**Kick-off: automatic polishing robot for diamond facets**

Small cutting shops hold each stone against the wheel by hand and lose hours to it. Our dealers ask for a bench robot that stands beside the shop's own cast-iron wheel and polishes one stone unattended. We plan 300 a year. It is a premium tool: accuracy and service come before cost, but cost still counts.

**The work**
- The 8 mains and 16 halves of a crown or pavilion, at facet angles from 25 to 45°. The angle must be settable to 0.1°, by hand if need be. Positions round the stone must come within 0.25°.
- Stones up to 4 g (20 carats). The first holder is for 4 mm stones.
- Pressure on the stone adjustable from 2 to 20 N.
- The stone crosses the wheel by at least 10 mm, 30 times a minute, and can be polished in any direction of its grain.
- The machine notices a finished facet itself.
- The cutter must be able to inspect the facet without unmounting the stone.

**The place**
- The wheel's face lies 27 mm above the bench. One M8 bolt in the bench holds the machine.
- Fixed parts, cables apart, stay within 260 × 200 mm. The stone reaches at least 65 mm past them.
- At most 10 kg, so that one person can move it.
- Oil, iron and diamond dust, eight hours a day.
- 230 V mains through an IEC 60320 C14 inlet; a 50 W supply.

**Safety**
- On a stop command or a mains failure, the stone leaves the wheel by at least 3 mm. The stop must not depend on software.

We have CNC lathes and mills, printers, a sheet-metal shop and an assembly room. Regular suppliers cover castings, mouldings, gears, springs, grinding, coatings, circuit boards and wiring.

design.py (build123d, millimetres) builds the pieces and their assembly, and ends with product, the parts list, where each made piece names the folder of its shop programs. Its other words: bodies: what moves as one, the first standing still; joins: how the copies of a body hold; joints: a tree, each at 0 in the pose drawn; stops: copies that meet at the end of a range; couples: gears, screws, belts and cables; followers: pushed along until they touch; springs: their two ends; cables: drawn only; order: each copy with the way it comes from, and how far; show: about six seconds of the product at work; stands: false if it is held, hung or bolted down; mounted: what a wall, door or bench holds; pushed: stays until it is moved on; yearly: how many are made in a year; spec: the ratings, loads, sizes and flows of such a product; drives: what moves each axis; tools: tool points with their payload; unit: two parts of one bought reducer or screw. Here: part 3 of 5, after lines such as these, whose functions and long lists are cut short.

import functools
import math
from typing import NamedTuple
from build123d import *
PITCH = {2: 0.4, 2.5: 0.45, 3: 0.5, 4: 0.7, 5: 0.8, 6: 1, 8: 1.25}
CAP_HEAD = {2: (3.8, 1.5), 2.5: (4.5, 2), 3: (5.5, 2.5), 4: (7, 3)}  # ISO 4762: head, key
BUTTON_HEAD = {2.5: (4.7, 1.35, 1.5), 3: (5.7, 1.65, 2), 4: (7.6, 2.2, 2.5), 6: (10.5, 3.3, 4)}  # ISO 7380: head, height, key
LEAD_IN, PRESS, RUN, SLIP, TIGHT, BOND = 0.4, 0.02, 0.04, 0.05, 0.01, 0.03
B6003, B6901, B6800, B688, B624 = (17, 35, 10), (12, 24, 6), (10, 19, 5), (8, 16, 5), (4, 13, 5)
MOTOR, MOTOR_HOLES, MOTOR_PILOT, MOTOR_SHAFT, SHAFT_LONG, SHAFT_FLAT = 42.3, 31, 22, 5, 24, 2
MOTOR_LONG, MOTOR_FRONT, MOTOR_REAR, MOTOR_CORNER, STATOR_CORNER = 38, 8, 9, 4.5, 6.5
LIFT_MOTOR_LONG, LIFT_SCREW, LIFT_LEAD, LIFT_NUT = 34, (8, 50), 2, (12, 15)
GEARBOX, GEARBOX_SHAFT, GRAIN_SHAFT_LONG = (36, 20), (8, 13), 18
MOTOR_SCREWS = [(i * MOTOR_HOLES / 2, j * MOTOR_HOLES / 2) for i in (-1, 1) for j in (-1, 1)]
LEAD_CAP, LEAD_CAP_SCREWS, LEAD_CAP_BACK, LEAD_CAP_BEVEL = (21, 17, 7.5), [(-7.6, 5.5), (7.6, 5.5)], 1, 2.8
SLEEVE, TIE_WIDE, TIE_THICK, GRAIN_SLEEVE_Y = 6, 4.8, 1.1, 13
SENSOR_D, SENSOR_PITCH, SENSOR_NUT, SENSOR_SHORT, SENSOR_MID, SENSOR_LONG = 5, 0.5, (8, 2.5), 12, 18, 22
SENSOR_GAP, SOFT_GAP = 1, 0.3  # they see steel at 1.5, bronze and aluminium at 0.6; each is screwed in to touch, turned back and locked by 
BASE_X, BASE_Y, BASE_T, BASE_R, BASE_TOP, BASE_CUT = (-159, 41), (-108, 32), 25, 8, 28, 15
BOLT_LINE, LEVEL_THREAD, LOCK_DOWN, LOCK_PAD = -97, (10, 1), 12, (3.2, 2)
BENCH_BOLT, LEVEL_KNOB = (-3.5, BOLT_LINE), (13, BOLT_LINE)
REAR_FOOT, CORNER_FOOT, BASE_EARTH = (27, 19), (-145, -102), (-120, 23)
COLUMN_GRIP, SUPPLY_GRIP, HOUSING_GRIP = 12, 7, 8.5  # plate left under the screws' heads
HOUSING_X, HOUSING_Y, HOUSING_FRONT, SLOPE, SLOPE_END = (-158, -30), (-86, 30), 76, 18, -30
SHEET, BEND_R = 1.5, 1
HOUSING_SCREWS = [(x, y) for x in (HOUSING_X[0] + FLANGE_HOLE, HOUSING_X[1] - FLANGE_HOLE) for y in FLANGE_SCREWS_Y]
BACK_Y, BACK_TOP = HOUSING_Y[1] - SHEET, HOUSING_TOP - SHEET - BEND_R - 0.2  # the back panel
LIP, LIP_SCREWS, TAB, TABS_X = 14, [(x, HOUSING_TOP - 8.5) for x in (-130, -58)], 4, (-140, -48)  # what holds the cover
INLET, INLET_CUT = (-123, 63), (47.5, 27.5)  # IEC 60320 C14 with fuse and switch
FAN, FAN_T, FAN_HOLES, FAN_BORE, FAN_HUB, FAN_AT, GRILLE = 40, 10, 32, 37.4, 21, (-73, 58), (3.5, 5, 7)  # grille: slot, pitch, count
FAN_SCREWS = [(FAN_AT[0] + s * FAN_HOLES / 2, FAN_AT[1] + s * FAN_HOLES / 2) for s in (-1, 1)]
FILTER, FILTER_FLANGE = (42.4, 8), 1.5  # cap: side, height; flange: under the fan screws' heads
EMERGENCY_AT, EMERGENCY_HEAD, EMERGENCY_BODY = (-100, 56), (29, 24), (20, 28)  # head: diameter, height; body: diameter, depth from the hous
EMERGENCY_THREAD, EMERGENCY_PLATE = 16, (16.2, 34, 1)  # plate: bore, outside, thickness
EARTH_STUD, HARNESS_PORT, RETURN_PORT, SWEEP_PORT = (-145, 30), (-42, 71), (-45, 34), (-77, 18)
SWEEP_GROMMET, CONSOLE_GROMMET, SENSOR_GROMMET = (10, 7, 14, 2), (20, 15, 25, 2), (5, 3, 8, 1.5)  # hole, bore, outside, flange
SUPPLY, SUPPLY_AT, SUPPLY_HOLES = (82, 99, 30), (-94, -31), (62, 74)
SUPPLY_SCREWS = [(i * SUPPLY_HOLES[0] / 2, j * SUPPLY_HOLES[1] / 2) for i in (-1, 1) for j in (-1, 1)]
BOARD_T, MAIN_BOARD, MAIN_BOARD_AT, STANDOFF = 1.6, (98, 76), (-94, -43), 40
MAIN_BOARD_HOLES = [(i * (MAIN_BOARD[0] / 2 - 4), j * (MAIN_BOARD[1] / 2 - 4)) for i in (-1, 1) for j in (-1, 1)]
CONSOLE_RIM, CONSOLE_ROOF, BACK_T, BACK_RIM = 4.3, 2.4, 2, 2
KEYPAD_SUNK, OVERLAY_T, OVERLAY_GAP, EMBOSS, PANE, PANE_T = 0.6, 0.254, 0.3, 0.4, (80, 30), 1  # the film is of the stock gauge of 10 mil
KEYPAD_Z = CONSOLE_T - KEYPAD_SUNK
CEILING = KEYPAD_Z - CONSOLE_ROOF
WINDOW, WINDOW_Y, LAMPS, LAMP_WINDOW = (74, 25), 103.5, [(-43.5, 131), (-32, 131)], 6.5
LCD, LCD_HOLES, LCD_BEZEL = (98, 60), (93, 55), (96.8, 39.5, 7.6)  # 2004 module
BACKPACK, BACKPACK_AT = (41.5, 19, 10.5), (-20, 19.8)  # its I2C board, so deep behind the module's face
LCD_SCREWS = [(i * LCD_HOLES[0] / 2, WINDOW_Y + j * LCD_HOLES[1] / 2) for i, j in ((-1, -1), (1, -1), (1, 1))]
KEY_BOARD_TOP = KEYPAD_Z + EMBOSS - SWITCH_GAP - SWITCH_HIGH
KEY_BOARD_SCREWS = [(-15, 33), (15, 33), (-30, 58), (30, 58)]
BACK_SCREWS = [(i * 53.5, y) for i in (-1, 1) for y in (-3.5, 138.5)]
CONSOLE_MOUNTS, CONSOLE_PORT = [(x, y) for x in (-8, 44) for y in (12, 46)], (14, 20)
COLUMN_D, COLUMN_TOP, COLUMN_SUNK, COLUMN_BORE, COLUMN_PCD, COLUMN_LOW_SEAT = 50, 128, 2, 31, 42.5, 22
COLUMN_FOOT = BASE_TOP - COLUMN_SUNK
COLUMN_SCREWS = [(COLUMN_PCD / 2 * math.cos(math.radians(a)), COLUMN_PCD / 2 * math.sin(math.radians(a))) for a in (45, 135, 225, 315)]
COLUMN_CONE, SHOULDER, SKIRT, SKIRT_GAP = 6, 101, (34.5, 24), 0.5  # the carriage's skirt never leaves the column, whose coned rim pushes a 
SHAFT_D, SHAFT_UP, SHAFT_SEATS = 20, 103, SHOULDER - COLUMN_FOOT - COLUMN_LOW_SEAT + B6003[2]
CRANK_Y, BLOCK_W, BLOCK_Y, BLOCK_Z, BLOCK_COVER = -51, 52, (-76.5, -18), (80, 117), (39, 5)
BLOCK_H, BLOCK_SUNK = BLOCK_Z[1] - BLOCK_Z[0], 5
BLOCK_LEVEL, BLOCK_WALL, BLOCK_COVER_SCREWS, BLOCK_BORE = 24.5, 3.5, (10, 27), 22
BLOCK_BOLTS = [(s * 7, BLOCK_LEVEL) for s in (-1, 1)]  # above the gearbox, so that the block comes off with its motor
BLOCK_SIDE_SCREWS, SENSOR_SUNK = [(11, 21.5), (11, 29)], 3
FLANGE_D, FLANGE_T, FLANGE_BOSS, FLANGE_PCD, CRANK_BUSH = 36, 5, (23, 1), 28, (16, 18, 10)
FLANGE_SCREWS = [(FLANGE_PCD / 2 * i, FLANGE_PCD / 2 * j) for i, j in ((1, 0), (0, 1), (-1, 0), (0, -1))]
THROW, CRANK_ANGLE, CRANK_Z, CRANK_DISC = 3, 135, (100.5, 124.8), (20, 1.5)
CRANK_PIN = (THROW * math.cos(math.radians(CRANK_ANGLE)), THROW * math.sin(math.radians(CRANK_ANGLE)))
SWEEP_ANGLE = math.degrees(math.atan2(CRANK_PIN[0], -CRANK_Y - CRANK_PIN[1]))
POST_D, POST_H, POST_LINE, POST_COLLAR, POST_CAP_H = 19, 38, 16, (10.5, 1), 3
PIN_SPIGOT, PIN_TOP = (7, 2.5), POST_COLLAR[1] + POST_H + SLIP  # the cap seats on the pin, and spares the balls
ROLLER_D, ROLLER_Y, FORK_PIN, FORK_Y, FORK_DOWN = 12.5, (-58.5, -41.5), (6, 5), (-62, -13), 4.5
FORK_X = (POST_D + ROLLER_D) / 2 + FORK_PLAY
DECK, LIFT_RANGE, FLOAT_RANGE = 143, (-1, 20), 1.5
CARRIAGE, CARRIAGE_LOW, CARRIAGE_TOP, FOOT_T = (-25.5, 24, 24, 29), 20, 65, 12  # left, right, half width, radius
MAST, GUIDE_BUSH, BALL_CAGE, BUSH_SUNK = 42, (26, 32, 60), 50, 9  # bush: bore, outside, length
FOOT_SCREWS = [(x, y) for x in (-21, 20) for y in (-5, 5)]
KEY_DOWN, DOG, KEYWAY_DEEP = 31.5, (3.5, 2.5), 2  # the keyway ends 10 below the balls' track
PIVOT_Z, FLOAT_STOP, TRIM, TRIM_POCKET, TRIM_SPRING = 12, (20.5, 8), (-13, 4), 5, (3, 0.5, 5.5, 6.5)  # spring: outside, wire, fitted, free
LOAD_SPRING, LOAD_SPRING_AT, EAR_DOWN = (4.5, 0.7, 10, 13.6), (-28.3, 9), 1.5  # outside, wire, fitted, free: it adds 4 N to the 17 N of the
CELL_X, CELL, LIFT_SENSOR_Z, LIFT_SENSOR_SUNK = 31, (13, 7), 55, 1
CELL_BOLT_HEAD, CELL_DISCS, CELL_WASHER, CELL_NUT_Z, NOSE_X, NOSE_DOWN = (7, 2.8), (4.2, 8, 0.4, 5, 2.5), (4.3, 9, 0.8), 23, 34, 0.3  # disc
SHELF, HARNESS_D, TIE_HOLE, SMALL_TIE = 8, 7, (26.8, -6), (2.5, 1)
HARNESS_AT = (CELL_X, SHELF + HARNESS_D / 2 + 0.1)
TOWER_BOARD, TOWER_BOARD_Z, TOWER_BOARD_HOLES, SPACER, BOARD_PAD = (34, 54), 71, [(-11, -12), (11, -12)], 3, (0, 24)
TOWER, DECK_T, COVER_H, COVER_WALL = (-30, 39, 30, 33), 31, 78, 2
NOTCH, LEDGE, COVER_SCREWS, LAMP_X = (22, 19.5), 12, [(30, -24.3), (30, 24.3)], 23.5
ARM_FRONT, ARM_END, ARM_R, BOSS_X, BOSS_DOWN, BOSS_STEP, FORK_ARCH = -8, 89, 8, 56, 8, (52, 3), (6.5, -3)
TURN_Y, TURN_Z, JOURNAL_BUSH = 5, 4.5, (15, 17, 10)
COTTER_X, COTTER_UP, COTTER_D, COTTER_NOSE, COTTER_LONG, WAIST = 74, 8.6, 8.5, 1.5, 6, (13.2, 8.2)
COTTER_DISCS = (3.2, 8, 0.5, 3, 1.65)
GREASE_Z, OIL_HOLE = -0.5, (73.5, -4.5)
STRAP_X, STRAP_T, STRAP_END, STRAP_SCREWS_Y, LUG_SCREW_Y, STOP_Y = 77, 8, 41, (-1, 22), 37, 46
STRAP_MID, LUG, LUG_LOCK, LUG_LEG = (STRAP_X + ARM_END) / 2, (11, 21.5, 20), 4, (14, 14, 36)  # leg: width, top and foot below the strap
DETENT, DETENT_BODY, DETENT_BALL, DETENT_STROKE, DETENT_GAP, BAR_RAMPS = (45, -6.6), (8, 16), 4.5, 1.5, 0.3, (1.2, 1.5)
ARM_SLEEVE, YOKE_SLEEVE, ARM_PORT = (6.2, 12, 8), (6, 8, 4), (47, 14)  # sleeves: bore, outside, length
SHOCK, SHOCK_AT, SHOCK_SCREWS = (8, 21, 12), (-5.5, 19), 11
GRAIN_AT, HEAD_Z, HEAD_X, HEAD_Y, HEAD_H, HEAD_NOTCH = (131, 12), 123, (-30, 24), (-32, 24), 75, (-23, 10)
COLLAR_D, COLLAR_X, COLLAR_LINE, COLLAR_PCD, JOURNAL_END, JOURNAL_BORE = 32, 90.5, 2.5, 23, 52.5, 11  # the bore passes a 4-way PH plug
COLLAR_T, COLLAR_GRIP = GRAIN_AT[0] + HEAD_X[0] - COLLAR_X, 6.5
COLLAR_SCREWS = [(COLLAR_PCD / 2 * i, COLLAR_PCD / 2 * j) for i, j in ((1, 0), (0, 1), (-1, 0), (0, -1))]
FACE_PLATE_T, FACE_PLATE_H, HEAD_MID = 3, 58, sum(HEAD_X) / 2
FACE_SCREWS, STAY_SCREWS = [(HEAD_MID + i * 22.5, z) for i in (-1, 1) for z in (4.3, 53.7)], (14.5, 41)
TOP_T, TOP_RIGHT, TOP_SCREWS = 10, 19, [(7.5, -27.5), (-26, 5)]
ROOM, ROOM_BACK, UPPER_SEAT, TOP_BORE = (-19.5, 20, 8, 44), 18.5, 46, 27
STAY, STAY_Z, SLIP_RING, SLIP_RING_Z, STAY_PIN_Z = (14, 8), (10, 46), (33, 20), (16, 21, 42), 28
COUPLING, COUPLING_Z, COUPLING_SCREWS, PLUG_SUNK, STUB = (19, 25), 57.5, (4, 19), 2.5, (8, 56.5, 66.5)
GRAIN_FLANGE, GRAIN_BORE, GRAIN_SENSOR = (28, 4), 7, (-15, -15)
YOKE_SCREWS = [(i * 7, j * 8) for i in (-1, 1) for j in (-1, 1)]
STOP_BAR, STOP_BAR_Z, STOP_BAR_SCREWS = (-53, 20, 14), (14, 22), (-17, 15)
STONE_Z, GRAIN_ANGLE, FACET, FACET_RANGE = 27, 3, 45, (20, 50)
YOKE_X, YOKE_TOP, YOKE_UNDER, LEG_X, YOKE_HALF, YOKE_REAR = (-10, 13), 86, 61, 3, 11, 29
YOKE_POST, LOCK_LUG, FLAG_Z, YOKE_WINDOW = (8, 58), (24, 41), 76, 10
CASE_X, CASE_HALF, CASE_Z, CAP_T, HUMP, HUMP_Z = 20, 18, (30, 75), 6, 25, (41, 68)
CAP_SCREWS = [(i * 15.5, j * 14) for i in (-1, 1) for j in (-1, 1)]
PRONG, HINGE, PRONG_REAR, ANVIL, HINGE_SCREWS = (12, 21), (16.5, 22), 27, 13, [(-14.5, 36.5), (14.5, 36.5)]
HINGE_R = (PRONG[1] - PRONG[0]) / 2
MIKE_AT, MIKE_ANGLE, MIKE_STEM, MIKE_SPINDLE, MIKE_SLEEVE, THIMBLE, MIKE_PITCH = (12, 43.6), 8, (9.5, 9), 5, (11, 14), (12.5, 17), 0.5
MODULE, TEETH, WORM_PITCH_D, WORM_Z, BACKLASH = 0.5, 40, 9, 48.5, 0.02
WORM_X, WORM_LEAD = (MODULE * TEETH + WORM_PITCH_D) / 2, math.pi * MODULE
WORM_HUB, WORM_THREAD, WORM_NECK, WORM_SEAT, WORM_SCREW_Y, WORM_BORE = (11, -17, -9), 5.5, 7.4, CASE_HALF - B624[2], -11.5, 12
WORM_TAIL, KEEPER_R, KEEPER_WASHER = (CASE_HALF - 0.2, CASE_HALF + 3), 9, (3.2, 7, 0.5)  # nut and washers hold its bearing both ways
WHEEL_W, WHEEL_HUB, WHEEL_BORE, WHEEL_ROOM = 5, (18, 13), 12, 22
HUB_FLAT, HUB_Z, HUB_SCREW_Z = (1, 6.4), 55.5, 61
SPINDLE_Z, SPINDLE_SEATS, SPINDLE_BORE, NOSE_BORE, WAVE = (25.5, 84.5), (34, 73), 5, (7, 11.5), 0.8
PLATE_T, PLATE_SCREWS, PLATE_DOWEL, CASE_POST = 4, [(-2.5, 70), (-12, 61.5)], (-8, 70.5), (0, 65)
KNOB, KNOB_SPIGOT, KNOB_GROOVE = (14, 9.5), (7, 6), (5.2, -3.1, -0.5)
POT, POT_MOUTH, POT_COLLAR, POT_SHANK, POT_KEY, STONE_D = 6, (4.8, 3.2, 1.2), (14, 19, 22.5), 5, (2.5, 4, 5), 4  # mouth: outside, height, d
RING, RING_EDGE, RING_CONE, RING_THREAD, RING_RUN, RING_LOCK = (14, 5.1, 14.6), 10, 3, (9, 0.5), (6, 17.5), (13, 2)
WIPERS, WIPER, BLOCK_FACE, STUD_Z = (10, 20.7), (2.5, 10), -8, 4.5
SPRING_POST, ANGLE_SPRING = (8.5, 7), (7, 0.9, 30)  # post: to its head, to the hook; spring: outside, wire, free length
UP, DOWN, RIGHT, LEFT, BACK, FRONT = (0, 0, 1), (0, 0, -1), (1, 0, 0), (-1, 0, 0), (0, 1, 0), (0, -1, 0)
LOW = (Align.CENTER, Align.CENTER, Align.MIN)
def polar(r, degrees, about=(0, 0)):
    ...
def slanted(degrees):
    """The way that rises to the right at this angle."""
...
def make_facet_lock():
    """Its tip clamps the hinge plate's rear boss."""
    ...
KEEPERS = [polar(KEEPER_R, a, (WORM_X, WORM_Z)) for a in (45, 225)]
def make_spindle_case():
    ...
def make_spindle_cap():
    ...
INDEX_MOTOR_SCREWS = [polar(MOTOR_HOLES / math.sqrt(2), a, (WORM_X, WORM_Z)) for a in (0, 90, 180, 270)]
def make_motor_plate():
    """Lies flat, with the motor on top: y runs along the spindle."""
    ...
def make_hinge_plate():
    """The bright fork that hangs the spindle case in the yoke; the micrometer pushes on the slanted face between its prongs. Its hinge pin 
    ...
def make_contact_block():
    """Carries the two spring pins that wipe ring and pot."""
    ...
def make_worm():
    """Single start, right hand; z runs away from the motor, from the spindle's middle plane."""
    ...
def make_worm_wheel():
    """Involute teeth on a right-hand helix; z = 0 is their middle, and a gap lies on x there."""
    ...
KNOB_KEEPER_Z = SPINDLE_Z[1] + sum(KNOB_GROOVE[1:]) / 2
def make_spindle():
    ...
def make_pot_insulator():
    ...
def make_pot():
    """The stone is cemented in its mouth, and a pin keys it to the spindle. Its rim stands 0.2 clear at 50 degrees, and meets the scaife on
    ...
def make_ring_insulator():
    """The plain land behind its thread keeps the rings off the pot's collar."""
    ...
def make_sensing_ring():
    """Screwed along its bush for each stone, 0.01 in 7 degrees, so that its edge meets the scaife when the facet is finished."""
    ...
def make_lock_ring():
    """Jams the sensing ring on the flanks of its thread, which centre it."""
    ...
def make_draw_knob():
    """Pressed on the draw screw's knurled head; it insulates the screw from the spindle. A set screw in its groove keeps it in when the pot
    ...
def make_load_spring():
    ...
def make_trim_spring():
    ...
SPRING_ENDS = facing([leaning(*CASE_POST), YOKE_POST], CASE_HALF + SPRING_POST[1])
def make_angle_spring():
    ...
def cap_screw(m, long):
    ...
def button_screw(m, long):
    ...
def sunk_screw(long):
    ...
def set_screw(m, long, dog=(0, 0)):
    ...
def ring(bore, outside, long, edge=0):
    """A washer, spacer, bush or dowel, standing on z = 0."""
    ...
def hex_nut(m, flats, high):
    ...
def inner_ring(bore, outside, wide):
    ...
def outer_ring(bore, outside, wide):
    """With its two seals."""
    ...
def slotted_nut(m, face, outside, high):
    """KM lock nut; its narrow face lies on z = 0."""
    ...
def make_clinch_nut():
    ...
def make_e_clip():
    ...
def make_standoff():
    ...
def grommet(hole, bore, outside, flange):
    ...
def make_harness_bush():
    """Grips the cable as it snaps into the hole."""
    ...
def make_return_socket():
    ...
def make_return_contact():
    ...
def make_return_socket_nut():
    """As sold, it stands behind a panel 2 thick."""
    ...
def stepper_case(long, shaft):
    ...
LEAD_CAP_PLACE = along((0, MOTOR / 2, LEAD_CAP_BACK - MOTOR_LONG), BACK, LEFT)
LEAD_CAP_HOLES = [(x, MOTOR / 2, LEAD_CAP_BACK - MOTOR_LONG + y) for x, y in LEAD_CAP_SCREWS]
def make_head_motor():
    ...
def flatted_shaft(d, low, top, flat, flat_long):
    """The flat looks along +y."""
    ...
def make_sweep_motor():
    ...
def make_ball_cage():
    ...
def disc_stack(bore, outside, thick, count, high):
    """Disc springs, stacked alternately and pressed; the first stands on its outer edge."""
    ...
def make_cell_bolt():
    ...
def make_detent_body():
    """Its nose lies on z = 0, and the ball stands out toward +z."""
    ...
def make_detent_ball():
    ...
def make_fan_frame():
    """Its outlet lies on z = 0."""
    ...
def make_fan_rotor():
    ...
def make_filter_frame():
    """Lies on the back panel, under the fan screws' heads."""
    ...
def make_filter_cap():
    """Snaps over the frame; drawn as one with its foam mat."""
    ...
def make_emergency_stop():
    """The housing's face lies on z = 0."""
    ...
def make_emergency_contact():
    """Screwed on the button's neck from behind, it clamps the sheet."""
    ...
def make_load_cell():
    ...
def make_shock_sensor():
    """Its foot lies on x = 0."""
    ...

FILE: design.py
def dome_lamp(d, high, flange):
    """An LED; the top of its flange lies on z = 0."""
    with BuildPart() as lamp:
        Cylinder(d / 2, high, align=LOW)
        fillet(lamp.edges().group_by(Axis.Z)[-1], d / 2 - 0.05)
        turned([(flange, -1, 0)])
        with Locations((0, -1.27, -2.5), (0, 1.27, -2.5)):
            Box(0.5, 0.5, 2, align=LOW)
    return lamp.part


def make_slip_ring_stator():
    with BuildPart() as stator:
        turned([(SLIP_RING[0], SLIP_RING_Z[1] + 0.2, SLIP_RING_Z[2], 0.5, 0.5)], [(16 + 2 * SLIP, SLIP_RING_Z[1] + 0.2, SLIP_RING_Z[2])])
        with Locations(along((0, 2 - SLIP_RING[0] / 2, STAY_PIN_Z), FRONT)):
            Cylinder(1.5, 12, align=LOW)
    return stator.part


ROTOR_SCREW_Z = (SLIP_RING_Z[0] + SLIP_RING_Z[1]) / 2


def make_slip_ring_rotor():
    with BuildPart() as rotor:
        turned([(SLIP_RING[1], *SLIP_RING_Z[:2]), (16, *SLIP_RING_Z[1:])], [(B6901[0] + PRESS, SLIP_RING_Z[0], SLIP_RING_Z[2])])
        tap([(0, -SLIP_RING[1] / 2, ROTOR_SCREW_Z)], BACK, 3, 4.5, through=True)
    return rotor.part


def make_coupling():
    d, long = COUPLING
    with BuildPart() as coupling:
        turned([(d, 0, long, 0.4, 0.4)], [(STUB[0], 0, 10), (MOTOR_SHAFT, 10, long)])
        with Locations(*[(0, 0, z) for z in (9, 11, 13, 15)]):  # the beam's helical cut
            add(ring(d - 3, d + 1, 0.5), mode=Mode.SUBTRACT)
        tap([(0, d / 2, z) for z in COUPLING_SCREWS], FRONT, 4, d / 2 - 1, through=True)
    return coupling.part


def make_micrometer_sleeve():
    """z runs outward from its shoulder."""
    with BuildPart() as sleeve:
        turned([(MIKE_STEM[0], -MIKE_STEM[1], 0, 0.4), (MIKE_SLEEVE[0], 0, MIKE_SLEEVE[1] - 2), (10, MIKE_SLEEVE[1] - 2, MIKE_SLEEVE[1] + 12)],
               [(MIKE_SPINDLE + RUN, -MIKE_STEM[1], 0), (MIKE_SPINDLE, 0, MIKE_SLEEVE[1] + 12)])
        r = MIKE_SLEEVE[0] / 2
        slab(-0.15, 0.15, -r, 0.15 - r, 1, MIKE_SLEEVE[1] - 2, mode=Mode.SUBTRACT)  # index line
        with Locations(*[(0.6, -r, z) for z in range(2, MIKE_SLEEVE[1] - 2)]):  # scale
            Box(1.2, 0.5, 0.2, mode=Mode.SUBTRACT)
    return sleeve.part


def make_micrometer_spindle():
    rim, end = MIKE_SLEEVE[1], MIKE_SLEEVE[1] + THIMBLE[1]
    with BuildPart() as spindle:
        turned([(THIMBLE[0], rim, end, 0.4, 0.7)])
        with Locations((0, 0, rim)):
            Cylinder(5 + SLIP, THIMBLE[1] - 3, align=LOW, mode=Mode.SUBTRACT)
        with Locations((0, 0, rim)), PolarLocations(THIMBLE[0] / 2, 25):  # scale
            Box(0.3, 0.2, 2, align=LOW, mode=Mode.SUBTRACT)
        with Locations((0, 0, rim + 3)), PolarLocations(THIMBLE[0] / 2, 30):  # knurl
            Box(0.5, 0.5, THIMBLE[1] - 4.5, align=LOW, rotation=(0, 0, 45), mode=Mode.SUBTRACT)
        with Locations((0, 0, mike_reach(0))):
            Cylinder(MIKE_SPINDLE / 2, end - 1 - mike_reach(0), align=LOW)
            Sphere(MIKE_SPINDLE / 2 - 0.01)
    return spindle.part


def make_spring_pin():
    with BuildPart() as pin:
        turned([(1, -2, 0), (WIPER[0] + 0.06, 0, WIPER[1], 0, 0.2), (1.4, WIPER[1], CASE_HALF - RING[0] / 2, 0, 0.4)])
    return pin.part


def make_stone():
    with BuildPart() as stone:
        revolve(half_section([(0, 0), (STONE_D / 2 - PRESS, STONE_D / 2), (STONE_D / 2 - PRESS, sum(POT_MOUTH[1:])), (0, sum(POT_MOUTH[1:]))]), Axis.Z)
    return stone.part


def cable_tie(side):
    """Round a motor's stator and the sleeve on its +y face, so far to the side."""
    sleeve = (side, MOTOR / 2 + SLEEVE / 2 + 0.2)
    with BuildPart() as tie:
        with BuildSketch(mode=Mode.PRIVATE) as bundle:
            a, b, r = MOTOR / 2 - SLIP, MOTOR / 2 - STATOR_CORNER - SLIP, SLEEVE / 2 + 0.4
            Polygon((a, -b), (a, b), *([(b, a)] if side < 8 else []), *[polar(r, t, sleeve) for t in (40, 73, 107, 125)], (-b, a), (-a, b), (-a, -b), (-b, -a), (b, -a), align=None)
            octagon(MOTOR - 2 * SLIP, STATOR_CORNER)
        with BuildSketch():
            offset(bundle.sketch, amount=TIE_THICK)
            with Locations((MOTOR / 2 + 2.2, -11) if side else (0, sleeve[1] + SLEEVE / 2 + 2.6)):
                RectangleRounded(*((4, 6) if side else (6, 4)), 1)
            add(bundle.sketch, mode=Mode.SUBTRACT)
        extrude(amount=-TIE_WIDE)
    return tie.part


def make_harness_tie():
    """Through the hole in the carriage's foot, round its shelf and round the harness."""
    wide, thick = SMALL_TIE
    left, r = TIE_HOLE[0] + thick / 2, HARNESS_D / 2 + 0.2
    nose = (NOSE_X, 0)
    lean = math.degrees(math.atan2(HARNESS_AT[1], HARNESS_AT[0] - NOSE_X) - math.acos((SHELF + SLIP - r) / math.dist(nose, HARNESS_AT)))
    with BuildPart() as tie:
        with BuildSketch(mode=Mode.PRIVATE) as bundle:
            with BuildLine():
                Polyline(polar(r, 180, HARNESS_AT), (left, -SHELF - SLIP), (NOSE_X, -SHELF - SLIP))
                CenterArc(nose, SHELF + SLIP, -90, 90 + lean)
                Line(polar(SHELF + SLIP, lean, nose), polar(r, lean, HARNESS_AT))
                CenterArc(HARNESS_AT, r, lean, 180 - lean)
            make_face()
        with BuildSketch():
            offset(bundle.sketch, amount=thick)
            with Locations(polar(r + 2, 90, HARNESS_AT)):
                Rectangle(5, 3.6)
            add(bundle.sketch, mode=Mode.SUBTRACT)
        extrude(amount=wide / 2, both=True)
    return tie.part


def make_anchor_tie():
    """Sits on the cable behind the grommet, so that a pull doesn't reach the plug."""
    wide, thick = SMALL_TIE
    with BuildPart() as tie:
        turned([(SLEEVE + 2 * thick, -wide / 2, wide / 2)], [(SLEEVE, -wide / 2, wide / 2)])
        slab(SLEEVE / 2 + 0.3, SLEEVE / 2 + 3.9, -2.5, 2.5, -2.35, 2.35)
    return tie.part


def make_power_supply():
    wide, long, high = SUPPLY
    with BuildPart() as supply:
        Box(wide, long, high, align=LOW)
        slab(-wide / 2 + 1.5, wide / 2, long / 2 - 17, long / 2, 8, high, mode=Mode.SUBTRACT)
        slab(-27, 23, long / 2 - 14, long / 2 - 2, 8, 19)  # terminals: L, N, earth, -, +
        with Locations((0, -8.5, high)), GridLocations(9, 9, 7, 7):
            Cylinder(2.5, 2, mode=Mode.SUBTRACT)
        spot_face(on(SUPPLY_SCREWS, 0), UP, 3, 4)
    return supply.part


def make_mains_inlet():
    """Its flange's back lies on z = 0, and the cord plugs in from +z."""
    long, wide = INLET_CUT
    with BuildPart() as inlet:
        with BuildSketch():
            RectangleRounded(long + 4, wide + 3.5, 2)
        extrude(amount=3)
        with BuildSketch():
            RectangleRounded(long - 0.4, wide - 0.4, 2)
        extrude(amount=-24)
        with BuildSketch(Plane.XY.offset(3)):
            Polygon((-21.8, -12.3), (-10.2, -12.3), (-5.2, -7.3), (-5.2, 7.3), (-10.2, 12.3), (-21.8, 12.3), align=None)
        extrude(amount=-16.5, mode=Mode.SUBTRACT)
        pins = [(-15.5, -7), (-15.5, 7), (-11.5, 0)]
        with Locations(*on(pins, -14)):
            Box(4, 2, 15.5, align=LOW)
        with Locations(*on([pins[2], (14, -4), (14, 4)], -32)):
            Box(4.8, 0.8, 8, align=LOW)
        with Locations((0.3, 0, 3)):  # fuse drawer
            Box(7, 23, 1, align=LOW)
        with Locations(Location((14, 0, 3), (9, 0, 0))):  # rocker
            Box(12.6, 17.6, 4)
        with BuildSketch(Plane.YZ):  # snaps
            for s in (-1, 1):
                Polygon(*[(s * (wide / 2 - 0.5), -SHEET), (s * (wide / 2 + 0.5), -SHEET), (s * (wide / 2 - 0.5), -SHEET - 7)][::-s], align=None)
        extrude(amount=4, both=True)
    return inlet.part


def make_earth_stud():
    with BuildPart() as stud:
        turned([(3, 0, 10, 0, 0.3)])
    return stud.part


def make_earth_tag():
    with BuildPart() as tag:
        with BuildSketch():
            Circle(3.2)
            span(0, 13, -1.8, 1.8)
            Circle(1.6, mode=Mode.SUBTRACT)
        extrude(amount=0.8)
    return tag.part


def make_display_board():
    with BuildPart() as display:
        with BuildSketch():
            Rectangle(*LCD)
            with GridLocations(*LCD_HOLES, 2, 2):
                Circle(1.5, mode=Mode.SUBTRACT)
        extrude(amount=-BOARD_T)
        with BuildSketch():
            Rectangle(*LCD_BEZEL[:2])
            Rectangle(WINDOW[0] + 3, WINDOW[1] + 1, mode=Mode.SUBTRACT)
        extrude(amount=LCD_BEZEL[2])
        with Locations((*BACKPACK_AT, -BACKPACK[2])):
            Box(*BACKPACK[:2], BACKPACK[2] - BOARD_T, align=LOW)
    return display.part


def make_display_glass():
    with BuildPart() as glass:
        Box(WINDOW[0] + 3, WINDOW[1] + 1, LCD_BEZEL[2] - 0.2, align=LOW)
    return glass.part

# Where the links stand
BASE = Pos(0, 0, BASE_TOP)
CONSOLE = BASE * SLOPE_PLANE.location
BLOCK = Pos(0, CRANK_Y, BLOCK_Z[0])
CRANK = Pos(0, CRANK_Y, CRANK_Z[0])
POST = CRANK * Pos(*CRANK_PIN, CRANK_H)
SHAFT = Rot(0, 0, SWEEP_ANGLE) * Pos(0, 0, SHOULDER)
ARM = Rot(0, 0, SWEEP_ANGLE) * Pos(0, 0, DECK)
STRAP = ARM * Pos(STRAP_MID, 0, STRAP_SEAT)
TRUNNION = ARM * along((COLLAR_X + COLLAR_T, TURN_Y, TURN_Z), RIGHT, BACK)
HEAD = Rot(0, 0, SWEEP_ANGLE) * Pos(*GRAIN_AT, HEAD_Z)
GRAIN = HEAD * Rot(0, 0, GRAIN_ANGLE)
YOKE = GRAIN * Pos(0, 0, STONE_Z - HEAD_Z)
CASE = YOKE * Rot(0, -FACET, 0)
LIFT_MOTOR = ARM * Pos(0, 0, CARRIAGE_TOP) * Rot(180, 0, 0)
GRAIN_MOTOR = HEAD * Pos(0, 0, HEAD_H + TOP_T) * Rot(0, 180, 0)
INDEX_FACE = (WORM_X, -CASE_HALF - PLATE_T, WORM_Z)
INDEX_MOTOR = CASE * along(INDEX_FACE, BACK, slanted(90 + FACET))
MICROMETER = YOKE * along(on_mike(0), MIKE_WAY, slanted(MIKE_ANGLE - 90)) * Rot(0, 0, -45)
TOWER_PCB = ARM * along((MAST / 2 + SPACER, 0, TOWER_BOARD_Z), RIGHT, BACK)
MAIN_PCB = BASE * Pos(*MAIN_BOARD_AT, STANDOFF)
KEY_PCB = CONSOLE * Pos(0, 0, KEY_BOARD_TOP - BOARD_T)
DISPLAY = CONSOLE * Pos(0, WINDOW_Y, CEILING - LCD_BEZEL[2])
INLET_AT = BASE * along((INLET[0], BACK_Y, INLET[1]), BACK, RIGHT)
EARTH = BASE * along((EARTH_STUD[0], BACK_Y, EARTH_STUD[1]), FRONT, RIGHT)
EARTH_POINTS = [EARTH * Pos(0, 0, SHEET), BASE * Pos(BASE_EARTH)]
RETURN_AT = BASE * along((RETURN_PORT[0], BACK_Y, RETURN_PORT[1]), BACK, RIGHT)
FAN_PLACE = BASE * along((FAN_AT[0], BACK_Y - SHEET - FAN_T, FAN_AT[1]), BACK, LEFT)
FILTER_PLACE = BASE * along((FAN_AT[0], BACK_Y, FAN_AT[1]), BACK, LEFT)
EMERGENCY = BASE * along((EMERGENCY_AT[0], HOUSING_Y[0], EMERGENCY_AT[1]), FRONT, RIGHT)
SPRING_LINE = YOKE * along(SPRING_ENDS[0], Vector(SPRING_ENDS[1]) - Vector(SPRING_ENDS[0])) * Pos(0, 0, CAP_HEAD[3][0] / 2)
SPRING_POSTS = [frame * along((x, CASE_HALF, z), BACK) for frame, (x, z) in ((YOKE, YOKE_POST), (CASE, CASE_POST))]
COTTER = ARM * along((COTTER_X, TURN_Y - COTTER_NOSE - COTTER_LONG, TURN_Z + COTTER_UP), BACK, RIGHT)
BAR_END, BAR_UNDER = GRAIN_AT[0] + STOP_BAR[0], HEAD_Z + STOP_BAR_Z[0] - DECK
DETENT_PLACE = ARM * along((BAR_END - DETENT_GAP, *DETENT), RIGHT)
BALL_AT = DETENT_GAP + BAR_RAMPS[0] + BAR_UNDER - DETENT[1] - DETENT_BALL / math.sqrt(2)  # where the lower ramp holds the ball
BALL_IN = DETENT_STROKE - DETENT_BALL / 2 - BALL_AT
CELL_BOLT = ARM * Pos(CELL_X, 0, CELL[1] - 1 + CELL_BOLT_HEAD[1])
SENSORS = [BLOCK * along((-CRANK_BUSH[0] / 2 - SENSOR_GAP, 0, BLOCK_LEVEL), LEFT), ARM * along((-SHAFT_D / 2 - SENSOR_GAP, 0, LIFT_SENSOR_Z), LEFT),
           HEAD * Pos(*GRAIN_SENSOR, GRAIN_FOOT + SOFT_GAP), CASE * along((0, WHEEL_HUB[0] / 2 + SOFT_GAP, HUB_Z), BACK)]
SENSOR_NUTS = [BLOCK * along((SENSOR_SUNK - BLOCK_W / 2, 0, BLOCK_LEVEL), LEFT), ARM * along((LIFT_SENSOR_SUNK - MAST / 2, 0, LIFT_SENSOR_Z), LEFT),
               HEAD * along((*GRAIN_SENSOR, 0), DOWN), CASE * along((0, CASE_HALF, HUB_Z), BACK)]
COLUMN_BEARINGS = [Pos(0, 0, z) for z in (-SHAFT_SEATS, -B6003[2])]
POST_BEARINGS = [Pos(0, 0, POST_COLLAR[1] + z) for z in (0, POST_H - B688[2])]
PIVOT_BEARINGS = [along((0, s * CARRIAGE[2], PIVOT_Z), (0, -s, 0)) for s in (-1, 1)]
GRAIN_BEARINGS = [Pos(0, 0, z) for z in (0, UPPER_SEAT)]
SPINDLE_BEARINGS = [Pos(0, 0, z) for z in SPINDLE_SEATS]
WORM_BEARING = along((WORM_X, WORM_SEAT, WORM_Z), BACK)
FORK = [ARM * along((s * FORK_X, FORK_Y[1], -FORK_DOWN), FRONT, UP) for s in (-1, 1)]


def screwed(frame, spots, way):
    """The places of screws that go in this way and bear on these spots."""
    return [frame * along(at, opposite(way)) for at in spots]


def tipped(frame, tip, way, long):
    """The place of a screw that goes in this way until its tip is here."""
    return frame * along(tip, opposite(way)) * Pos(0, 0, long)


if __name__ == "__main__":
    assembly = Compound(children=[
        BASE * make_base_plate(),  # Base plate-1
        Pos(*LEVEL_KNOB) * make_levelling_screw(),  # Levelling screw-1
        tipped(Pos(), (*REAR_FOOT, 0), DOWN, 25) * set_screw(6, 25),  # Rear foot-1
        along((*CORNER_FOOT, BUTTON_HEAD[6][1]), DOWN) * button_screw(6, 12),  # Corner foot-1
        BASE * along((LEVEL_KNOB[0], LEVEL_KNOB[1] - LEVEL_THREAD[0] / 2, -LOCK_DOWN), FRONT) * make_lock_pad(),  # Lock pad-1
        BASE * along((LEVEL_KNOB[0], LEVEL_KNOB[1] - LEVEL_THREAD[0] / 2 - LOCK_PAD[1], -LOCK_DOWN), FRONT) * make_lock_screw(),  # Lock screw-1
        BASE * along((LEVEL_KNOB[0], BASE_Y[0], -LOCK_DOWN), FRONT) * hex_nut(4, 7, 3.2),  # Lock nut-1
        BASE * Pos(*SUPPLY_AT) * make_power_supply(),  # Power supply-1
        *[p * cap_screw(3, 10) for p in screwed(BASE, on(SUPPLY_SCREWS, -SUPPLY_GRIP, SUPPLY_AT), UP)],  # Supply screw
        *[BASE * Pos(at) * make_standoff() for at in on(MAIN_BOARD_HOLES, 0, MAIN_BOARD_AT)],  # Standoff
        MAIN_PCB * make_main_board(),  # Main board-1
        *[p * button_screw(3, 6) for p in screwed(MAIN_PCB, on(MAIN_BOARD_HOLES, BOARD_T), DOWN)],  # Main board screw
        BASE * make_housing_cover(),  # Housing cover-1
        EMERGENCY * make_emergency_stop(),  # Emergency stop-1
        EMERGENCY * ring(*EMERGENCY_PLATE),  # Emergency stop plate-1
        EMERGENCY * make_emergency_contact(),  # Emergency stop contact-1
        BASE * Pos(HOUSING_X[0], 0) * make_left_side(),  # Left side-1
        BASE * Pos(HOUSING_X[1], 0) * make_right_side(),  # Right side-1
        BASE * along((0, BACK_Y, 0), FRONT, RIGHT) * make_back_panel(),  # Back panel-1
        *[BASE * along(at, FRONT) * make_clinch_nut() for at in facing(LIP_SCREWS, BACK_Y - SHEET)],  # Lip nut
        *[BASE * along(at, BACK) * ring(3.2, 6, 0.4) for at in facing(LIP_SCREWS, HOUSING_Y[1])],  # Lip washer
        *[p * button_screw(3, 6) for p in screwed(BASE, facing(LIP_SCREWS, HOUSING_Y[1] + 0.4), FRONT)],  # Lip screw
        FAN_PLACE * make_fan_frame(),  # Fan frame-1
        FAN_PLACE * make_fan_rotor(),  # Fan rotor-1
        FILTER_PLACE * make_filter_frame(),  # Filter frame-1
        FILTER_PLACE * make_filter_cap(),  # Filter cap-1
        *[p * button_screw(3, 16) for p in screwed(BASE, facing(FAN_SCREWS, BACK_Y + FILTER_FLANGE), FRONT)],  # Fan screw
        *[BASE * along(at, FRONT) * hex_nut(3, 5.5, 2.4) for at in facing(FAN_SCREWS, BACK_Y - SHEET - FAN_T)],  # Fan nut
        *[BASE * Pos(at) * make_clinch_nut() for at in on(HOUSING_SCREWS, SHEET)],  # Housing nut
        *[p * cap_screw(3, 12) for p in screwed(BASE, on(HOUSING_SCREWS, -HOUSING_GRIP), UP)],  # Housing screw
        INLET_AT * make_mains_inlet(),  # Mains inlet-1
        EARTH * make_earth_stud(),  # Earth stud-1
        *[p * ring(3.2, 6, 0.4) for p in EARTH_POINTS],  # Toothed washer
        *[p * Pos(0, 0, 0.4) * make_earth_tag() for p in EARTH_POINTS],  # Earth tag
        EARTH_POINTS[0] * Pos(0, 0, 1.2) * hex_nut(3, 5.5, 2.4),  # Earth nut-1
        EARTH_POINTS[1] * Pos(0, 0, 1.2) * cap_screw(3, 8),  # Earth screw-1
        RETURN_AT * make_return_socket(),  # Return socket-1
        RETURN_AT * make_return_contact(),  # Return contact-1
        RETURN_AT * Pos(0, 0, 2 - SHEET) * make_return_socket_nut(),  # Return socket nut-1
        BASE * along((HARNESS_PORT[0], BACK_Y, HARNESS_PORT[1]), BACK, RIGHT) * make_harness_bush(),  # Harness bush-1
        BASE * along((HOUSING_X[1], *SWEEP_PORT), RIGHT) * grommet(*SWEEP_GROMMET),  # Sweep grommet-1
        BASE * along((HOUSING_X[1] - 6, *SWEEP_PORT), RIGHT, UP) * make_anchor_tie(),  # Sweep cable tie-1
        BASE * along((HOUSING_X[1], *SENSOR_PORT), RIGHT) * grommet(*SENSOR_GROMMET),  # Sensor grommet-1
        CONSOLE * Pos(CONSOLE_PORT) * grommet(*CONSOLE_GROMMET),  # Console grommet-1

        CONSOLE * make_console_case(),  # Console case-1
        CONSOLE * make_console_back(),  # Console back-1
        *[CONSOLE * Pos(at) * make_clinch_nut() for at in on(CONSOLE_MOUNTS, BACK_T)],  # Console nut
        *[p * button_screw(3, 6) for p in screwed(CONSOLE, on(CONSOLE_MOUNTS, -SHEET), UP)],  # Console screw
        *[p * button_screw(3, 8) for p in screwed(CONSOLE, on(BACK_SCREWS, 0), UP)],  # Back screw
        DISPLAY * make_display_board(),  # Display-1
        DISPLAY * make_display_glass(),  # Display glass-1
        *[p * cap_screw(2.5, 6) for p in screwed(CONSOLE, on(LCD_SCREWS, CEILING - LCD_BEZEL[2] - BOARD_T), UP)],  # Display screw
        KEY_PCB * make_key_board(),  # Key board-1
        *[p * button_screw(3, 6) for p in screwed(KEY_PCB, on(KEY_BOARD_SCREWS, 0), UP)],  # Key board screw
        *[CONSOLE * Pos(at) * dome_lamp(3, 2.8, 3.8) for at in on(LAMPS, CEILING)],  # Contact lamp
        CONSOLE * Pos(0, WINDOW_Y, KEYPAD_Z - PANE_T) * make_display_pane(),  # Display pane-1
        CONSOLE * Pos(0, 0, KEYPAD_Z) * make_keypad_overlay(),  # Keypad overlay-1

        Pos(0, 0, COLUMN_FOOT) * make_column(),  # Column-1
        *[p * cap_screw(4, 20) for p in screwed(Pos(), on(COLUMN_SCREWS, COLUMN_FOOT - COLUMN_GRIP), UP)],  # Column screw
        *[SHAFT * p * outer_ring(*B6003) for p in COLUMN_BEARINGS],  # Column bearing outer
        *[SHAFT * p * inner_ring(*B6003) for p in COLUMN_BEARINGS],  # Column bearing inner
        SHAFT * make_sweep_shaft(),  # Sweep shaft-1
        SHAFT * along((0, 0, -SHAFT_SEATS), DOWN) * slotted_nut(17, 24, 28, 5),  # Sweep shaft nut-1
        BLOCK * make_sweep_block(),  # Sweep block-1
        *[p * cap_screw(4, 10) for p in screwed(Pos(), [(x, -COLUMN_D / 2 - BLOCK_WALL, BLOCK_Z[0] + z) for x, z in BLOCK_BOLTS], BACK)],  # Block screw
        Pos(0, BLOCK_Y[0], BLOCK_Z[0]) * make_block_cover(),  # Block cover-1
        *[Pos(0, BLOCK_Y[0] + BLOCK_COVER[1] / 2, BLOCK_Z[0] + z) * along((s * BLOCK_W / 2, 0, 0), (s, 0, 0)) * button_screw(2.5, 12) for s in (-1, 1) for z in BLOCK_COVER_SCREWS],  # Block cover screw
        *[p * button_screw(3, 6) for p in screwed(BLOCK, [(BLOCK_W / 2, y, z) for y, z in BLOCK_SIDE_SCREWS], LEFT)],  # Block side screw
        BLOCK * make_sweep_motor(),  # Sweep motor-1
        BLOCK * Rot(0, 0, 180) * flatted_shaft(GEARBOX_SHAFT[0], GEARBOX[1] - 8, GEARBOX[1] + GEARBOX_SHAFT[1], 3.5, 12),  # Sweep motor shaft-1
        *[p * cap_screw(3, 35) for p in screwed(BLOCK, on(MOTOR_SCREWS, BLOCK_H - BLOCK_SUNK), DOWN)],  # Sweep motor screw
        SENSORS[0] * ring(0, SENSOR_D, SENSOR_MID, 0.2),  # Sweep home switch-1
        *[p * hex_nut(SENSOR_D, *SENSOR_NUT) for p in SENSOR_NUTS],  # Switch nut
        BLOCK * Pos(0, 0, BLOCK_H) * make_crank_flange(),  # Crank flange-1
        *[p * cap_screw(3, 8) for p in screwed(BLOCK, on(FLANGE_SCREWS, BLOCK_H + FLANGE_T - 2.5), DOWN)],  # Flange screw
        BLOCK * Pos(0, 0, BLOCK_H + FLANGE_TOP - CRANK_BUSH[2]) * ring(*CRANK_BUSH, 0.3),  # Crank bush-1
        CRANK * make_crank(),  # Crank-1
        tipped(CRANK, (0, -3.5, CRANK_SCREW_Z), BACK, 3) * set_screw(3, 3),  # Crank set screw-1
        POST * make_crank_pin(),  # Crank pin-1
        *[POST * p * outer_ring(*B688) for p in POST_BEARINGS],  # Post bearing outer
        *[POST * p * inner_ring(*B688) for p in POST_BEARINGS],  # Post bearing inner
        POST * Pos(0, 0, POST_COLLAR[1]) * make_post_sleeve(),  # Post sleeve-1
        POST * Pos(0, 0, PIN_TOP) * make_post_cap(),  # Post cap-1
        POST * Pos(0, 0, PIN_TOP + POST_CAP_H) * cap_screw(4, 50),  # Post screw-1

        ARM * make_carriage(),  # Carriage-1
        ARM * make_carriage_foot(),  # Carriage foot-1
        *[p * cap_screw(3, 16) for p in screwed(ARM, on(FOOT_SCREWS, 3.2 - FOOT_T), UP)],  # Foot screw
        ARM * Pos(0, 0, -BUSH_SUNK) * ring(*GUIDE_BUSH, 0.5),  # Guide bush-1
        ARM * Pos(0, 0, GUIDE_BUSH[2] - BUSH_SUNK - BALL_CAGE - 0.5) * make_ball_cage(),  # Ball cage-1
        tipped(ARM, (0, SHAFT_D / 2 - KEYWAY_DEEP + 0.5, -KEY_DOWN), FRONT, 8) * set_screw(5, 8, DOG),  # Key screw-1
        *[p * make_fork_pin() for p in FORK],  # Fork pin
        *[p * Pos(0, 0, ROLLER_FROM) * make_fork_roller() for p in FORK],  # Fork roller
        *[p * Pos(0, 0, CLIP_FROM + 0.025) * make_e_clip() for p in FORK],  # Fork clip
        LIFT_MOTOR * stepper_case(LIFT_MOTOR_LONG, LIFT_SCREW[0]),  # Lift motor-1
        LIFT_MOTOR * Pos(0, 0, -MOTOR_FRONT) * ring(0, LIFT_SCREW[0], LIFT_SCREW[1] + MOTOR_FRONT, 0.6),  # Lift screw-1
        SHAFT * Pos(0, 0, SHAFT_UP - LIFT_NUT[1]) * ring(LIFT_SCREW[0] + SLIP, *LIFT_NUT, 0.3),  # Lift nut-1
        *[p * cap_screw(3, 40) for p in screwed(ARM, on(MOTOR_SCREWS, CARRIAGE_TOP - 36), UP)],  # Lift motor screw
        SENSORS[1] * ring(0, SENSOR_D, SENSOR_SHORT, 0.2),  # Lift home switch-1
        ARM * Pos(CELL_X, 0, -1) * make_load_cell(),  # Load cell-1
        ARM * Pos(*LOAD_SPRING_AT, -LOAD_SPRING[2]) * make_load_spring(),  # Load spring-1
        ARM * Pos(0, 0, TIE_HOLE[1]) * make_harness_tie(),  # Harness tie-1
        TOWER_PCB * make_tower_board(),  # Tower board-1
        *[TOWER_PCB * Pos(at) * ring(3.2, 6, SPACER) for at in on(TOWER_BOARD_HOLES, -SPACER)],  # Board spacer
        TOWER_PCB * Pos(*BOARD_PAD, (MOTOR - MAST) / 2 - SPACER) * ring(0, 5, 2.8),  # Board pad-1
        *[p * button_screw(3, 10) for p in screwed(TOWER_PCB, on(TOWER_BOARD_HOLES, BOARD_T), DOWN)],  # Tower board screw
        *[ARM * p * outer_ring(*B624) for p in PIVOT_BEARINGS],  # Pivot bearing outer
        *[ARM * p * inner_ring(*B624) for p in PIVOT_BEARINGS],  # Pivot bearing inner

        ARM * make_arm(),  # Arm-1
        *[ARM * along((0, s * TOWER[2], PIVOT_Z), (0, -s, 0)) * make_pivot_pin() for s in (-1, 1)],  # Pivot pin
        CELL_BOLT * Rot(180, 0, 0) * make_cell_bolt(),  # Cell screw-1
        CELL_BOLT * Pos(0, 0, CELL_DISCS[4]) * Rot(180, 0, 0) * disc_stack(*CELL_DISCS),  # Cell disc springs-1
        CELL_BOLT * Pos(0, 0, CELL_DISCS[4]) * ring(*CELL_WASHER),  # Cell washer-1
        ARM * Pos(CELL_X, 0, CELL_NUT_Z) * hex_nut(4, 7, 5),  # Cell screw nut-1
        tipped(ARM, (FLOAT_STOP[0], 2.5 - CARRIAGE[2], FLOAT_STOP[1]), BACK, 8) * set_screw(4, 8),  # Float stop-1
        ARM * along((CARRIAGE[0] + TRIM_POCKET, *TRIM), LEFT) * make_trim_spring(),  # Trim spring-1
        tipped(ARM, (CARRIAGE[0] + TRIM_POCKET - TRIM_SPRING[2], *TRIM), RIGHT, 6) * cap_screw(3, 6),  # Trim screw-1
        ARM * Pos(TOWER[0], *SHOCK_AT) * make_shock_sensor(),  # Shock sensor-1
        *[p * cap_screw(2.5, 8) for p in screwed(ARM, [(TOWER[0] - SHOCK[0] + 3.4, SHOCK_AT[0] + s * SHOCK_SCREWS / 2, SHOCK_AT[1]) for s in (-1, 1)], RIGHT)],  # Shock sensor screw
        ARM * Pos(0, 0, DECK_T) * make_tower_cover(),  # Tower cover-1
        *[p * cap_screw(4, 20) for p in screwed(ARM, on(COVER_SCREWS, DECK_T + LEDGE), DOWN)],  # Cover screw
        ARM * Pos(LAMP_X, 0, DECK_T + COVER_H - COVER_WALL) * dome_lamp(10, 11.5, 11),  # Tower lamp-1
        STRAP * make_stop_strap(),  # Stop strap-1
        STRAP * make_stop_lug(),  # Stop lug-1
        DETENT_PLACE * make_detent_body(),  # Detent body-1
        DETENT_PLACE * Pos(0, 0, -BALL_IN) * make_detent_ball(),  # Detent ball-1
        ARM * along((ARM_PORT[0], TOWER[2] - 4, ARM_PORT[1]), BACK) * ring(*ARM_SLEEVE),  # Arm grommet-1
        ARM * along((ARM_PORT[0], TOWER[2] - 6.5, ARM_PORT[1]), BACK, UP) * make_anchor_tie(),  # Grain cable tie-1
        *[p * cap_screw(3, 10) for p in screwed(STRAP, [(0, y, STRAP_T - 3.2) for y in (*STRAP_SCREWS_Y, LUG_SCREW_Y)], DOWN)],  # Strap screw
        ARM * Pos(STRAP_MID, STOP_Y, HEAD_Z + STOP_BAR_Z[1] - DECK) * make_stop_screw(),  # Stop screw-1
        tipped(STRAP, (-2, STOP_Y, -LUG_LOCK), RIGHT, 5) * cap_screw(3, 5),  # Stop lock-1
        *[ARM * along((x, TURN_Y, TURN_Z), RIGHT) * ring(*JOURNAL_BUSH, 0.3) for x in (BOSS_X, ARM_END - JOURNAL_BUSH[2])],  # Trunnion bush
        COTTER * make_cotter(),  # Cotter-1
        COTTER * Rot(180, 0, 0) * disc_stack(*COTTER_DISCS),  # Cotter disc spring-1
        COTTER * Rot(180, 0, 0) * Pos(0, 0, COTTER_DISCS[4]) * cap_screw(3, 20),  # Cotter screw-1
        ARM * along((COTTER_X, ARM_FRONT + 1, GREASE_Z), FRONT) * set_screw(4, 4),  # Grease plug-1

        TRUNNION * make_trunnion(),  # Trunnion-1
        *[p * cap_screw(3, 12) for p in screwed(TRUNNION, on(COLLAR_SCREWS, -COLLAR_GRIP), UP)],  # Trunnion screw
        TRUNNION * Pos(*STOP_PIN, -COLLAR_T - 4.5) * ring(0, 3, 10, 0.3),  # Stop pin-1
        HEAD * make_head_housing(),  # Head housing-1
        HEAD * along((0, HEAD_FACE, 0), FRONT, RIGHT) * make_face_plate(),  # Face plate-1
        *[p * button_screw(3, 8) for p in screwed(HEAD, facing(FACE_SCREWS, HEAD_Y[0]), BACK)],  # Face screw
        HEAD * Pos(0, HEAD_FACE) * make_slip_ring_stay(),  # Slip ring stay-1
        *[p * button_screw(3, 8) for p in screwed(HEAD, [(HEAD_MID, HEAD_Y[0], z) for z in STAY_SCREWS], BACK)],  # Stay screw
        HEAD * Pos(0, HEAD_Y[1]) * make_stop_bar(),  # Stop bar-1
        *[p * cap_screw(3, 16) for p in screwed(HEAD, [(x, HEAD_Y[1] + STOP_BAR[2] - 3, sum(STOP_BAR_Z) / 2) for x in STOP_BAR_SCREWS], FRONT)],  # Stop bar screw
        HEAD * Pos(0, 0, HEAD_H) * make_top_plate(),  # Top plate-1
        *[p * cap_screw(3, 12) for p in screwed(HEAD, on(TOP_SCREWS, HEAD_H + TOP_T - 3), DOWN)],  # Top plate screw
        GRAIN_MOTOR * make_head_motor(),  # Grain motor-1
        GRAIN_MOTOR * Rot(0, 0, -GRAIN_ANGLE) * flatted_shaft(MOTOR_SHAFT, -MOTOR_FRONT, GRAIN_SHAFT_LONG, SHAFT_FLAT, 15),  # Grain motor shaft-1
        *[p * cap_screw(3, 14) for p in screwed(HEAD, on(MOTOR_SCREWS, HEAD_H), UP)],  # Grain motor screw
        *[motor * LEAD_CAP_PLACE * make_lead_cap() for motor in (GRAIN_MOTOR, INDEX_MOTOR)],  # Lead cap
        *[p * cap_screw(2, 8) for motor in (GRAIN_MOTOR, INDEX_MOTOR) for p in screwed(motor * LEAD_CAP_PLACE, on(LEAD_CAP_SCREWS, LEAD_CAP[2] - 2.5), DOWN)],  # Lead cap screw
        HEAD * Pos(0, 0, HEAD_H + TOP_T + MOTOR_FRONT + TIE_WIDE) * Rot(0, 0, 90) * cable_tie(GRAIN_SLEEVE_Y),  # Grain motor tie-1
        *[HEAD * p * outer_ring(*B6901) for p in GRAIN_BEARINGS],  # Grain bearing outer
        *[HEAD * p * inner_ring(*B6901) for p in GRAIN_BEARINGS],  # Grain bearing inner
        HEAD * make_slip_ring_stator(),  # Slip ring stator-1
        GRAIN * make_slip_ring_rotor(),  # Slip ring rotor-1
        tipped(GRAIN, (0, -B6901[0] / 2, ROTOR_SCREW_Z), BACK, 4) * set_screw(3, 4),  # Slip ring set screw-1
        SENSORS[2] * ring(0, SENSOR_D, SENSOR_LONG, 0.2),  # Grain home switch-1
        GRAIN * make_grain_shaft(),  # Grain shaft-1
        GRAIN * Pos(0, 0, UPPER_SEAT + B6901[2]) * slotted_nut(12, 17, 22, 4),  # Grain shaft nut-1
        GRAIN * Pos(0, 0, COUPLING_Z) * make_coupling(),  # Coupling-1
        *[tipped(GRAIN, (0, y, COUPLING_Z + z), FRONT, 6) * set_screw(4, 6) for y, z in zip((STUB[0] / 2 - 0.5, SHAFT_FLAT), COUPLING_SCREWS)],  # Coupling set screw
        HEAD * along((0, HEAD_Y[1] - PLUG_SUNK, COUPLING_Z + COUPLING_SCREWS[0]), BACK) * button_screw(4, 4),  # Coupling plug-1

        YOKE * make_yoke(),  # Yoke-1
        YOKE * Pos(0, 0, YOKE_TOP - 2.5 - YOKE_SLEEVE[2]) * ring(*YOKE_SLEEVE),  # Yoke grommet-1
        *[p * cap_screw(3, 10) for p in screwed(GRAIN, on(YOKE_SCREWS, GRAIN_FOOT + GRAIN_FLANGE[1]), DOWN)],  # Yoke screw

        CASE * along((HINGE[0], -CASE_HALF, HINGE[1]), BACK) * ring(0, 4, CASE_HALF + PRONG_REAR, 0.4),  # Hinge pin-1
        MICROMETER * make_micrometer_sleeve(),  # Micrometer sleeve-1
        MICROMETER * make_micrometer_spindle(),  # Micrometer spindle-1
        tipped(YOKE, (on_mike(-4.5)[0], MIKE_STEM[0] / 2, on_mike(-4.5)[2] + 1), FRONT, 12) * set_screw(3, 12),  # Micrometer set screw-1
        YOKE * along(on_lock(HINGE_R), LOCK_WAY) * make_facet_lock(),  # Facet lock-1
        *[p * Pos(0, 0, SPRING_POST[0]) * cap_screw(3, 14) for p in SPRING_POSTS],  # Spring post
        *[p * hex_nut(3, 5.5, 1.5) for p in SPRING_POSTS],  # Spring post nut
        SPRING_LINE * make_angle_spring(),  # Angle spring-1

        CASE * make_spindle_case(),  # Spindle case-1
        CASE * Pos(0, 0, CASE_Z[1]) * make_spindle_cap(),  # Spindle cap-1
        *[p * cap_screw(3, 10) for p in screwed(CASE, on(CAP_SCREWS, CASE_Z[1] + CAP_T - 2.8), DOWN)],  # Spindle cap screw
        CASE * make_hinge_plate(),  # Hinge plate-1
        *[p * cap_screw(3, 16) for p in screwed(CASE, [(PRONG[1], y, z) for y, z in HINGE_SCREWS], LEFT)],  # Hinge plate screw
        CASE * make_contact_block(),  # Contact block-1
        CASE * along((HINGE[0], BLOCK_FACE, STUD_Z), BACK) * cap_screw(2.5, 20),  # Contact block screw-1
        *[CASE * along((0, -CASE_HALF, z), BACK) * make_spring_pin() for z in WIPERS],  # Wiper
        CASE * along((0, -CASE_HALF, 0), FRONT, RIGHT) * make_motor_plate(),  # Motor plate-1
        *[p * cap_screw(3, 8) for p in screwed(CASE, facing(PLATE_SCREWS, INDEX_FACE[1]), BACK)],  # Motor plate screw
        CASE * along((PLATE_DOWEL[0], -CASE_HALF - 3, PLATE_DOWEL[1]), BACK) * ring(0, 3, 8, 0.3),  # Motor plate dowel-1
        INDEX_MOTOR * make_head_motor(),  # Index motor-1
        CASE * along(INDEX_FACE, BACK, UP) * flatted_shaft(MOTOR_SHAFT, -MOTOR_FRONT, SHAFT_LONG, SHAFT_FLAT, 18),  # Index motor shaft-1
        *[p * sunk_screw(8) for p in screwed(CASE, facing(INDEX_MOTOR_SCREWS, -CASE_HALF), FRONT)],  # Index motor screw
        INDEX_MOTOR * Pos(0, 0, -MOTOR_FRONT) * cable_tie(0),  # Index motor tie-1
        CASE * along((WORM_X, 0, WORM_Z), BACK, RIGHT) * make_worm(),  # Worm-1
        tipped(CASE, (WORM_X + SHAFT_FLAT, WORM_SCREW_Y, WORM_Z), LEFT, 3) * set_screw(3, 3),  # Worm set screw-1
        CASE * along((HUMP, WORM_SCREW_Y, WORM_Z), RIGHT) * button_screw(4, 4),  # Worm plug-1
        CASE * WORM_BEARING * outer_ring(*B624),  # Worm bearing outer-1
        CASE * WORM_BEARING * inner_ring(*B624),  # Worm bearing inner-1
        CASE * along((WORM_X, CASE_HALF, WORM_Z), BACK) * hex_nut(4, 7, 2.2),  # Worm nut-1
        *[CASE * along(at, BACK) * ring(*KEEPER_WASHER) for at in facing(KEEPERS, CASE_HALF)],  # Keeper washer
        *[p * button_screw(3, 5) for p in screwed(CASE, facing(KEEPERS, CASE_HALF + KEEPER_WASHER[2]), FRONT)],  # Keeper screw
        SENSORS[3] * ring(0, SENSOR_D, SENSOR_SHORT, 0.2),  # Index home switch-1
        CASE * Pos(0, 0, SPINDLE_SEATS[0] - WAVE) * ring(15.6, 18.6, WAVE),  # Wave washer-1
        *[CASE * p * outer_ring(*B6800) for p in SPINDLE_BEARINGS],  # Spindle bearing outer
        *[CASE * p * inner_ring(*B6800) for p in SPINDLE_BEARINGS],  # Spindle bearing inner
        CASE * make_spindle(),  # Spindle-1
        CASE * Pos(0, 0, WORM_Z) * make_worm_wheel(),  # Worm wheel-1
        tipped(CASE, (0, WHEEL_BORE / 2 - 0.5, HUB_SCREW_Z), FRONT, 4) * set_screw(3, 4),  # Wheel set screw-1
        CASE * make_pot_insulator(),  # Pot insulator-1
        CASE * make_pot(),  # Pot-1
        CASE * Pos(POT_KEY[2], 0, POT_COLLAR[2] - POT_KEY[1] / 2) * ring(0, *POT_KEY[:2], 0.2),  # Pot key-1
        CASE * make_ring_insulator(),  # Ring insulator-1
        CASE * make_sensing_ring(),  # Sensing ring-1
        CASE * Pos(0, 0, RING[2]) * make_lock_ring(),  # Lock ring-1
        tipped(CASE, (0, KNOB_GROOVE[0] / 2 + 0.2, KNOB_KEEPER_Z), FRONT, 2) * set_screw(2, 2),  # Knob keeper-1
        CASE * Pos(0, 0, SPINDLE_Z[1]) * make_draw_knob(),  # Draw knob-1
        CASE * Pos(0, 0, SPINDLE_Z[1] + KNOB[1] - 3) * cap_screw(3, 60),  # Draw screw-1
        CASE * make_stone(),  # Stone-1
    ])


# The product
def spot(frame, at=(0, 0, 0)):
    return [round(v, 3) for v in (frame * Pos(at)).position]


def aim(frame, way):
    return [round(v, 5) for v in (frame * Pos(way)).position - frame.position]


def copies(name, count=1, first=1):
    return [f"{name}-{k}" for k in range(first, first + count)]


def ones(*names):
    return [f"{name}-1" for name in names]


def thread(male, d, start, end, pitch=None):
    return {"male": male, "d": d, "pitch": pitch or PITCH[d], "from": list(start), "to": list(end)}


def tapped(make):
    """The threads of a piece's tapped holes."""
    make()
    return [thread(False, h.d, h.at, tuple(Vector(h.at) + Vector(h.way) * h.depth), h.pitch) for h in make.holes if h.kind == "tap"]


def made(name, material, finish, **more):
    return {name: {"folder": name.lower().replace(" ", "_"), "material": material, "finish": finish, **more}}


def bought(name, what, finish=None, **more):
    return {name: {"bought": what, **({"finish": finish} if finish else {}), **more}}


def bearing(name, number):
    return bought(f"{name} outer", f"BEARING {number} 2RS") | bought(f"{name} inner", f"BEARING {number} 2RS")


def rings(name, k=1):
    return [f"{name} outer-{k}", f"{name} inner-{k}"]


def put(what, frame=None, way=UP, travel=30, **more):
    step = {"put": [what] if isinstance(what, str) else what, **more}
    return step if frame is None else step | {"from": aim(frame, way), "travel": travel}


def group(name, *steps):
    return {"group": name, "steps": list(steps)}


ALUMINIUM, STAINLESS, ACETAL, BRASS = "aluminium 6061-T6", "stainless steel 303", "acetal (POM)", "brass C360"
TOUGH = "alloy steel 42CrMo4"  # as sold, quenched and tempered to 30 HRC
ANODISED, POWDER, BRIGHT, BLACK, BLACK_PLASTIC = "#161618 anodised aluminium", "#18181a paint", "stainless steel", "blackened steel", "black plastic"
MOTOR_THREADS = [thread(False, 3, (x, y, 0), (x, y, -4.5)) for x, y in MOTOR_SCREWS]
# The motor maker taps the lead cap's two holes and cuts the gearbox's shaft to length, to order; the names are those of the stock motors
HEAD_MOTOR_THREADS = MOTOR_THREADS + [thread(False, 2, (x, y, z), (x, y - 4.5, z)) for x, y, z in LEAD_CAP_HOLES]
SWEEP_MOTOR = "stepper motor NEMA 17 x 38, 1.2 A, with 5:1 planetary gearbox"
LIFT_MOTOR_UNIT = "lead screw stepper motor NEMA 17 x 34, 1.2 A, Tr8 x 2 x 50, with round nut"
HEAD_MOTORS = {name: f"stepper motor NEMA 17 x 38, 1.2 A, 0.4 N m, shaft 5 x {long}" for name, long in (("Grain", GRAIN_SHAFT_LONG), ("Index", SHAFT_LONG))}
HOME_SWITCH = "inductive proximity switch, M5 x 0.5, range 1.5, NPN, 12 V"
BALL_GUIDE = "ball guide ISO 9448 for a 20 mm pillar: bush 26 x 32 x 60 and cage 50, preloaded"  # the cage is chosen by its ball grade, for 0.01 of preload
